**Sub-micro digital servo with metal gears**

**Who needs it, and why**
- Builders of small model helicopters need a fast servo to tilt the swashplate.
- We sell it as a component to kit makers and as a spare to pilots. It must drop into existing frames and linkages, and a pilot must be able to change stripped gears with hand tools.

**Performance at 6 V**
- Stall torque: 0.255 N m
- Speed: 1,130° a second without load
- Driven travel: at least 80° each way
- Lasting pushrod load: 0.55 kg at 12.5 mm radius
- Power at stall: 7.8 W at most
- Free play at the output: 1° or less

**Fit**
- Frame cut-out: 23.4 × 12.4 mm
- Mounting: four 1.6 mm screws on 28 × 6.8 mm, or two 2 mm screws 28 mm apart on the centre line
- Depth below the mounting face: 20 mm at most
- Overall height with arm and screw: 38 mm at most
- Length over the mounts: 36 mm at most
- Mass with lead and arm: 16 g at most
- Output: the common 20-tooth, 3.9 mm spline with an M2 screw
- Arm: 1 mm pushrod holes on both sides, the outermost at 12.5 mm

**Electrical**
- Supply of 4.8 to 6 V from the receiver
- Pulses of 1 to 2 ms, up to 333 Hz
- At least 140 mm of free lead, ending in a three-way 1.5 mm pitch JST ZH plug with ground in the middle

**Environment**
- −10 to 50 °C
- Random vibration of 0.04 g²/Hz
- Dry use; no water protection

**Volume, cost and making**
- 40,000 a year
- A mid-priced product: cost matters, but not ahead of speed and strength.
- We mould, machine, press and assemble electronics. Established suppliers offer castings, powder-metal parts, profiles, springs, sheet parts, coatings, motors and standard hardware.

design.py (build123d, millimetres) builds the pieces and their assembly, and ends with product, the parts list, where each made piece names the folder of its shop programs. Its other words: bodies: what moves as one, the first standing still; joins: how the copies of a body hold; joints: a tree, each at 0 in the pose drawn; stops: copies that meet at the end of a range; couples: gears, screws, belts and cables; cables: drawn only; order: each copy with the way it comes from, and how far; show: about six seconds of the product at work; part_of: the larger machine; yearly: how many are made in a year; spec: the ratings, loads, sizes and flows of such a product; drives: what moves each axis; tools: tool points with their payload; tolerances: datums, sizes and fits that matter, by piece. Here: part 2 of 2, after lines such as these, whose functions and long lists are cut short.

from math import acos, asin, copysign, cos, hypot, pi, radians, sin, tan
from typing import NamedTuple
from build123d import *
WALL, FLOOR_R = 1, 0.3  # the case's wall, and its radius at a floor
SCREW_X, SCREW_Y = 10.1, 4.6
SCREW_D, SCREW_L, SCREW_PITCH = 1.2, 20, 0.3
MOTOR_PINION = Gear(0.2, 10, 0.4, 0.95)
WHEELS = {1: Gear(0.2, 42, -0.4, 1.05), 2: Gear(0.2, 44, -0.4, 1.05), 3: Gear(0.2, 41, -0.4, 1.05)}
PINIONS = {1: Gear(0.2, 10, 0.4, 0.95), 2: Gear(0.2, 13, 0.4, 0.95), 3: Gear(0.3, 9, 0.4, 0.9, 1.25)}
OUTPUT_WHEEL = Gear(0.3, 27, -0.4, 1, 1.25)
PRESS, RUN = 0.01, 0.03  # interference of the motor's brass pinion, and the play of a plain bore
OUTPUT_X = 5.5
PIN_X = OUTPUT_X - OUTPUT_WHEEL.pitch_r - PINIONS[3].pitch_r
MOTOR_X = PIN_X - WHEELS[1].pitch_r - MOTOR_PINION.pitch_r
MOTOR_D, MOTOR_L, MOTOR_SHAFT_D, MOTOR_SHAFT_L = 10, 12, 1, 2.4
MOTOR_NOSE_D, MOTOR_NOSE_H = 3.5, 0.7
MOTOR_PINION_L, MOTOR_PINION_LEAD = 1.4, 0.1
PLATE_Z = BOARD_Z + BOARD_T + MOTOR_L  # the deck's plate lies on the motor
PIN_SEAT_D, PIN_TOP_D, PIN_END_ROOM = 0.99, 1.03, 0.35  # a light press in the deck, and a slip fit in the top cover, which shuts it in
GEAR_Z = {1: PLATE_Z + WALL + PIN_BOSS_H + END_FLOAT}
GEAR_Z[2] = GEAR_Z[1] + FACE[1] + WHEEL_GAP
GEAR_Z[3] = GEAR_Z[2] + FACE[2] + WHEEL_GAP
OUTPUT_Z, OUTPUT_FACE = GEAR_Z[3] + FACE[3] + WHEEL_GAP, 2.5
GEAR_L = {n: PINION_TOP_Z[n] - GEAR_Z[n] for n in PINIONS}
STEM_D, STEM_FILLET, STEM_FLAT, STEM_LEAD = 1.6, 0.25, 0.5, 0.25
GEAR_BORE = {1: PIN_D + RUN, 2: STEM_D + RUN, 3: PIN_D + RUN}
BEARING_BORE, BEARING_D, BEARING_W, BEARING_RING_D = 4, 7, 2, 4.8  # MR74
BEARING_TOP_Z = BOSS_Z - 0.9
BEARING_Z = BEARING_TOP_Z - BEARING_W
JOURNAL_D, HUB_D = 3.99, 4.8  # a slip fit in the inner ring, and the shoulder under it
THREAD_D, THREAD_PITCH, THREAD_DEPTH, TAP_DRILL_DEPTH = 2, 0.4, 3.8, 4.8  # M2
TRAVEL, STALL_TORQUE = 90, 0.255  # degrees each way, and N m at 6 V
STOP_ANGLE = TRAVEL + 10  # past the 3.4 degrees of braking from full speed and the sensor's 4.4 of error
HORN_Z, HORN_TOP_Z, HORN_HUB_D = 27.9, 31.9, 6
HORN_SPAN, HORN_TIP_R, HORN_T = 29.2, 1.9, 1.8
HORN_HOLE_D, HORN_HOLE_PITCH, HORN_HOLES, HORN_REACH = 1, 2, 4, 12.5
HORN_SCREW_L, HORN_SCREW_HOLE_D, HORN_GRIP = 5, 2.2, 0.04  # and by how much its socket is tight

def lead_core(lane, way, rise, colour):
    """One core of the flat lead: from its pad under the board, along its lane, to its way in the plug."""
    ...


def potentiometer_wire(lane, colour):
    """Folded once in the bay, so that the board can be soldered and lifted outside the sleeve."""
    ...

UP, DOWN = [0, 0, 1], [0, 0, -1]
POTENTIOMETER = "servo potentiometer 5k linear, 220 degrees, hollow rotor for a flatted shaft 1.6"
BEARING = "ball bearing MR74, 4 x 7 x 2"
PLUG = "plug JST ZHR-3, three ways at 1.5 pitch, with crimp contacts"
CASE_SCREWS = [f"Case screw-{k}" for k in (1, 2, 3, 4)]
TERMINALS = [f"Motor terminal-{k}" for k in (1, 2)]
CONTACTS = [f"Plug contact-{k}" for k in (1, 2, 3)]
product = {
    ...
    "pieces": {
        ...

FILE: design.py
        "Potentiometer body": {"bought": POTENTIOMETER, "material": "PBT", "finish": "#1f5a3a plastic", "grams": 0.22},
        "Potentiometer rotor": {"bought": POTENTIOMETER, "material": "acetal (POM)", "finish": "white plastic", "grams": 0.03},
        "Bearing inner ring": {"bought": BEARING, "material": "bearing steel", "finish": "steel", "grams": 0.08},
        "Bearing outer ring": {"bought": BEARING, "material": "bearing steel", "finish": "steel", "grams": 0.15},
        "Gear pin": {"bought": "hardened dowel pin 1 x 10, ISO 8734", "material": "hardened steel", "finish": "steel", "grams": 0.06},
        "Case screw": {"bought": "thread-forming screw for plastics 1.2 x 20, pan head, cross recess PH00", "material": "steel", "finish": "nickel", "grams": 0.17,
                       "threads": [{"male": True, "d": SCREW_D, "pitch": -SCREW_PITCH, "from": [0, 0, 5 - SCREW_L], "to": [0, 0, -SCREW_L]}]},
        "Horn screw": {"bought": "button head socket screw M2 x 5, 10.9", "material": "steel", "finish": "blackened steel", "grams": 0.18,
                       "threads": [{"male": True, "d": THREAD_D, "pitch": THREAD_PITCH, "from": [0, 0, 0], "to": [0, 0, -HORN_SCREW_L]}]},
        "Toothed washer": {"bought": "toothed lock washer DIN 6797 J 2.2", "material": "spring steel", "finish": "blackened steel", "grams": 0.025},
        "Plug housing": {"bought": PLUG, "material": "PA66", "finish": "white plastic", "grams": 0.05},
        "Plug contact": {"bought": PLUG, "material": "phosphor bronze", "finish": "tin", "grams": 0.015},
    },
    "bodies": {
        "frame": ["Sleeve-1"],
        "output": ["Output gear-1", "Bearing inner ring-1", "Potentiometer rotor-1", "Horn-1", "Toothed washer-1", "Horn screw-1"],
        "third gear": ["Third gear-1"],
        "second gear": ["Second gear-1"],
        "first gear": ["First gear-1"],
        "rotor": ["Motor rotor-1", "Motor pinion-1"],
    },
    "joins": [
        ["Motor can-1", "Gear deck-1", "glue"],  # on its face, over the pegs
        ["Motor can-1", "Sleeve-1", "glue"],
        ["Motor pinion-1", "Motor rotor-1", "press"],
        ["Potentiometer body-1", "Gear deck-1", "glue"],  # on its face, over the pegs
        ["Gear pin-1", "Gear deck-1", "press"],
        ["Potentiometer rotor-1", "Output gear-1", "press"],  # by the leaf alone, and free to slide
        ["Bearing outer ring-1", "Top cover-1", "press"],
        ["Horn-1", "Output gear-1", "press"],
        *[["Control board-1", terminal, "solder"] for terminal in TERMINALS],
        ["Insulating pad-1", "Control board-1", "glue"],  # self-adhesive
    ],
    "joints": [
        {"name": "output", "type": "hinge", "on": "frame", "moves": "output", "at": [OUTPUT_X, 0, BEARING_Z + BEARING_W / 2], "axis": UP, "range": [-TRAVEL, TRAVEL]},
        {"name": "third gear", "type": "hinge", "on": "frame", "moves": "third gear", "at": [PIN_X, 0, GEAR_Z[3] + GEAR_L[3] / 2], "axis": UP},
        {"name": "second gear", "type": "hinge", "on": "frame", "moves": "second gear", "at": [OUTPUT_X, 0, GEAR_Z[2] + GEAR_L[2] / 2], "axis": UP},
        {"name": "first gear", "type": "hinge", "on": "frame", "moves": "first gear", "at": [PIN_X, 0, GEAR_Z[1] + GEAR_L[1] / 2], "axis": UP},
        {"name": "rotor", "type": "hinge", "on": "frame", "moves": "rotor", "at": [MOTOR_X, 0, PLATE_Z], "axis": UP},
    ],
    "stops": [{"joint": "output", "at": end, "between": ["Output gear-1", "Top cover-1"]} for end in (-STOP_ANGLE, STOP_ANGLE)],
    "couples": [
        {"follows": "third gear", "drive": "output", "ratio": -OUTPUT_WHEEL.teeth / PINIONS[3].teeth, "between": ["Third gear-1", "Output gear-1"]},
        {"follows": "second gear", "drive": "third gear", "ratio": -WHEELS[3].teeth / PINIONS[2].teeth, "between": ["Second gear-1", "Third gear-1"]},
        {"follows": "first gear", "drive": "second gear", "ratio": -WHEELS[2].teeth / PINIONS[1].teeth, "between": ["First gear-1", "Second gear-1"]},
        {"follows": "rotor", "drive": "first gear", "ratio": -WHEELS[1].teeth / MOTOR_PINION.teeth, "between": ["Motor pinion-1", "First gear-1"]},
    ],
    # 2.3 mN m x 174.9 x 65% gives 0.261 N m at stall; 33000 rpm / 174.9 gives 1132 degrees a second; under a third of stall may last
    "drives": [{"joint": "output", "by": ["Motor can-1", "Motor rotor-1"], "rated": 0.075, "peak": STALL_TORQUE, "speed": 1130, "brake": False}],
    "tools": [{"on": "Horn-1", "at": [OUTPUT_X, -HORN_REACH, HORN_TOP_Z], "payload_kg": 0.55}],
    # Rails: VBAT, 4.8 to 6 V and 1.3 A at stall, from the receiver by the red and black cores; +3V3, 10 mA, from regulator U2.
    # Motor: a bridge of four MOSFETs, Q1 to Q4, on VBAT, through the motor's two terminals, which are soldered in the board.
    # The lasting 0.4 A is within the plug's 1 A; when the wiper stands still under full drive for 0.5 s, U1 pulses the bridge down to that.
    # Potentiometer: three wires from the board, +3V3, the wiper to the converter of controller U1, and ground.
    # Command: 1 to 2 ms pulses by the orange core, past a clamp diode and through 1k to U1. The servo has no brake and no stop button.
    # The cores cross at the plug, whose middle way is ground.
    "cables": [
        lead_core(1, 0, -0.45, "black plastic"),
        lead_core(0, 1, 0.55, "#d8182c plastic"),
        lead_core(-1, -1, 0, "#f47424 plastic"),
        potentiometer_wire(1, "black plastic"),
        potentiometer_wire(0, "white plastic"),
        potentiometer_wire(-1, "#d8182c plastic"),
    ],
    "order": [
        {"put": ["Sleeve-1"]},
        # An anvil through the end cap backs the shaft, and the flat punch stops on the shaft's tip
        {"group": "motor", "steps": [{"put": ["Motor can-1", "Motor end cap-1", *TERMINALS, "Motor rotor-1"]}, {"put": ["Motor pinion-1"], "from": UP, "travel": 4}]},
        # Motor and potentiometer go on their pegs, flat against the plate, with an instant adhesive; the potentiometer has its three wires on by then
        {"group": "deck", "steps": [
            {"put": ["Gear deck-1"]},
            {"put": ["Gear pin-1"], "from": UP, "travel": 5},
            {"put": ["Potentiometer body-1", "Potentiometer rotor-1"], "from": DOWN, "travel": 6},
            {"put": ["@motor"], "from": DOWN, "travel": 6}]},
        {"put": ["@deck"], "from": UP, "travel": 14},
        # The pin, the stem, the thrust faces and all teeth get 0.05 g of plastic-safe grease as the gears go in
        {"put": ["First gear-1"], "from": UP, "travel": 10},
        {"put": ["Second gear-1"], "from": UP, "travel": 10},
        {"put": ["Third gear-1"], "from": UP, "travel": 10},
        {"put": ["Output gear-1"], "from": UP, "travel": 14},
        # The bearing is pressed home by its outer ring, and comes off with the cover for a gear change
        {"group": "top", "steps": [{"put": ["Top cover-1"]}, {"put": ["Bearing inner ring-1", "Bearing outer ring-1"], "from": DOWN, "travel": 10}]},
        {"put": ["@top"], "from": UP, "travel": 15},
        # The relief, threaded on the lead before soldering, is slid on the board's tongue, and centres it between the sleeve's posts
        {"group": "board", "steps": [
            {"put": ["Control board-1"]},
            {"put": ["Cable relief-1"], "from": [1, 0, 0], "travel": 3}]},
        {"put": ["@board"], "from": DOWN, "travel": 5},
        # The motor's terminals are soldered from below, and the pad then covers the two joints
        {"put": ["Insulating pad-1"], "from": DOWN, "travel": 5},
        {"put": ["Bottom cover-1"], "from": DOWN, "travel": 6},
        {"put": CASE_SCREWS, "from": DOWN, "travel": 23},
        {"put": ["Horn-1"], "from": UP, "travel": 5},
        {"put": ["Toothed washer-1"], "from": UP, "travel": 3},
        {"put": ["Horn screw-1"], "from": UP, "travel": 8},
        # The plug comes crimped on the lead, before that is soldered to the board
        {"put": ["Plug housing-1", *CONTACTS], "from": UP, "travel": 5},
    ],
    "show": [
        {"move": {"output": 60}, "seconds": 1},
        {"move": {"output": -60}, "seconds": 1.4},
        {"move": {"output": 20}, "seconds": 0.6},
        {"move": {"output": -20}, "seconds": 0.4},
        {"move": {"output": TRAVEL}, "seconds": 1},
        {"move": {"output": -TRAVEL}, "seconds": 1.4},
        {"move": {"output": 0}, "seconds": 0.8},
    ],
    # The three shaft centres lie in one half of each mould, and are cut steel-safe and trimmed after the first shots
    "tolerances": {
        "Gear deck": {"datums": [[SCREW_X, 0, PLATE_Z + WALL], [OUTPUT_X, 0, PLATE_Z + WALL / 2]], "features": [
            {"at": [OUTPUT_X, 0, PLATE_Z + WALL / 2], "d": STEM_D + RUN, "size": [-0.01, 0.01]},
            {"at": [PIN_X, 0, PLATE_Z + WALL / 2], "d": PIN_SEAT_D, "position": 0.03},
            {"at": [MOTOR_X, 0, PLATE_Z + WALL / 2], "d": MOTOR_NOSE_D + RUN, "position": 0.03}]},
        "Top cover": {"features": [{"at": [PIN_X, 0, BEARING_Z], "d": PIN_TOP_D, "size": [-0.03, 0.03]}]},
        **{name: {"features": [{"at": [0, 0, GEAR_L[stage] / 2], "d": GEAR_BORE[stage], "size": [-0.01, 0.015]}]}
           for stage, name in enumerate(("First gear", "Second gear", "Third gear"), 1)},
        "Motor pinion": {"features": [{"at": [0, 0, MOTOR_PINION_L / 2], "d": MOTOR_SHAFT_D - PRESS, "size": [-0.002, 0.004]}]},
        "Output gear": {"features": [{"at": [JOURNAL_D / 2, 0, BEARING_TOP_Z - OUTPUT_Z - 1], "size": [-0.004, 0]},
                                     {"at": [-STEM_D / 2, 0, GEAR_Z[2] - OUTPUT_Z], "size": [-0.004, 0], "position": 0.01}]},
    },
    "spec": {"grams": 13.4, "volts": 6, "watts": 7.8, "celsius": [-10, 50], "g2_per_hz": 0.04,
             "loads": [{"joint": "output", "newton_metres": STALL_TORQUE},
                       {"on": "Horn-1", "newtons": round(1000 * STALL_TORQUE / HORN_REACH, 1), "way": [1, 0, 0], "at": [OUTPUT_X, -HORN_REACH, HORN_TOP_Z - HORN_T / 2]}]},
}
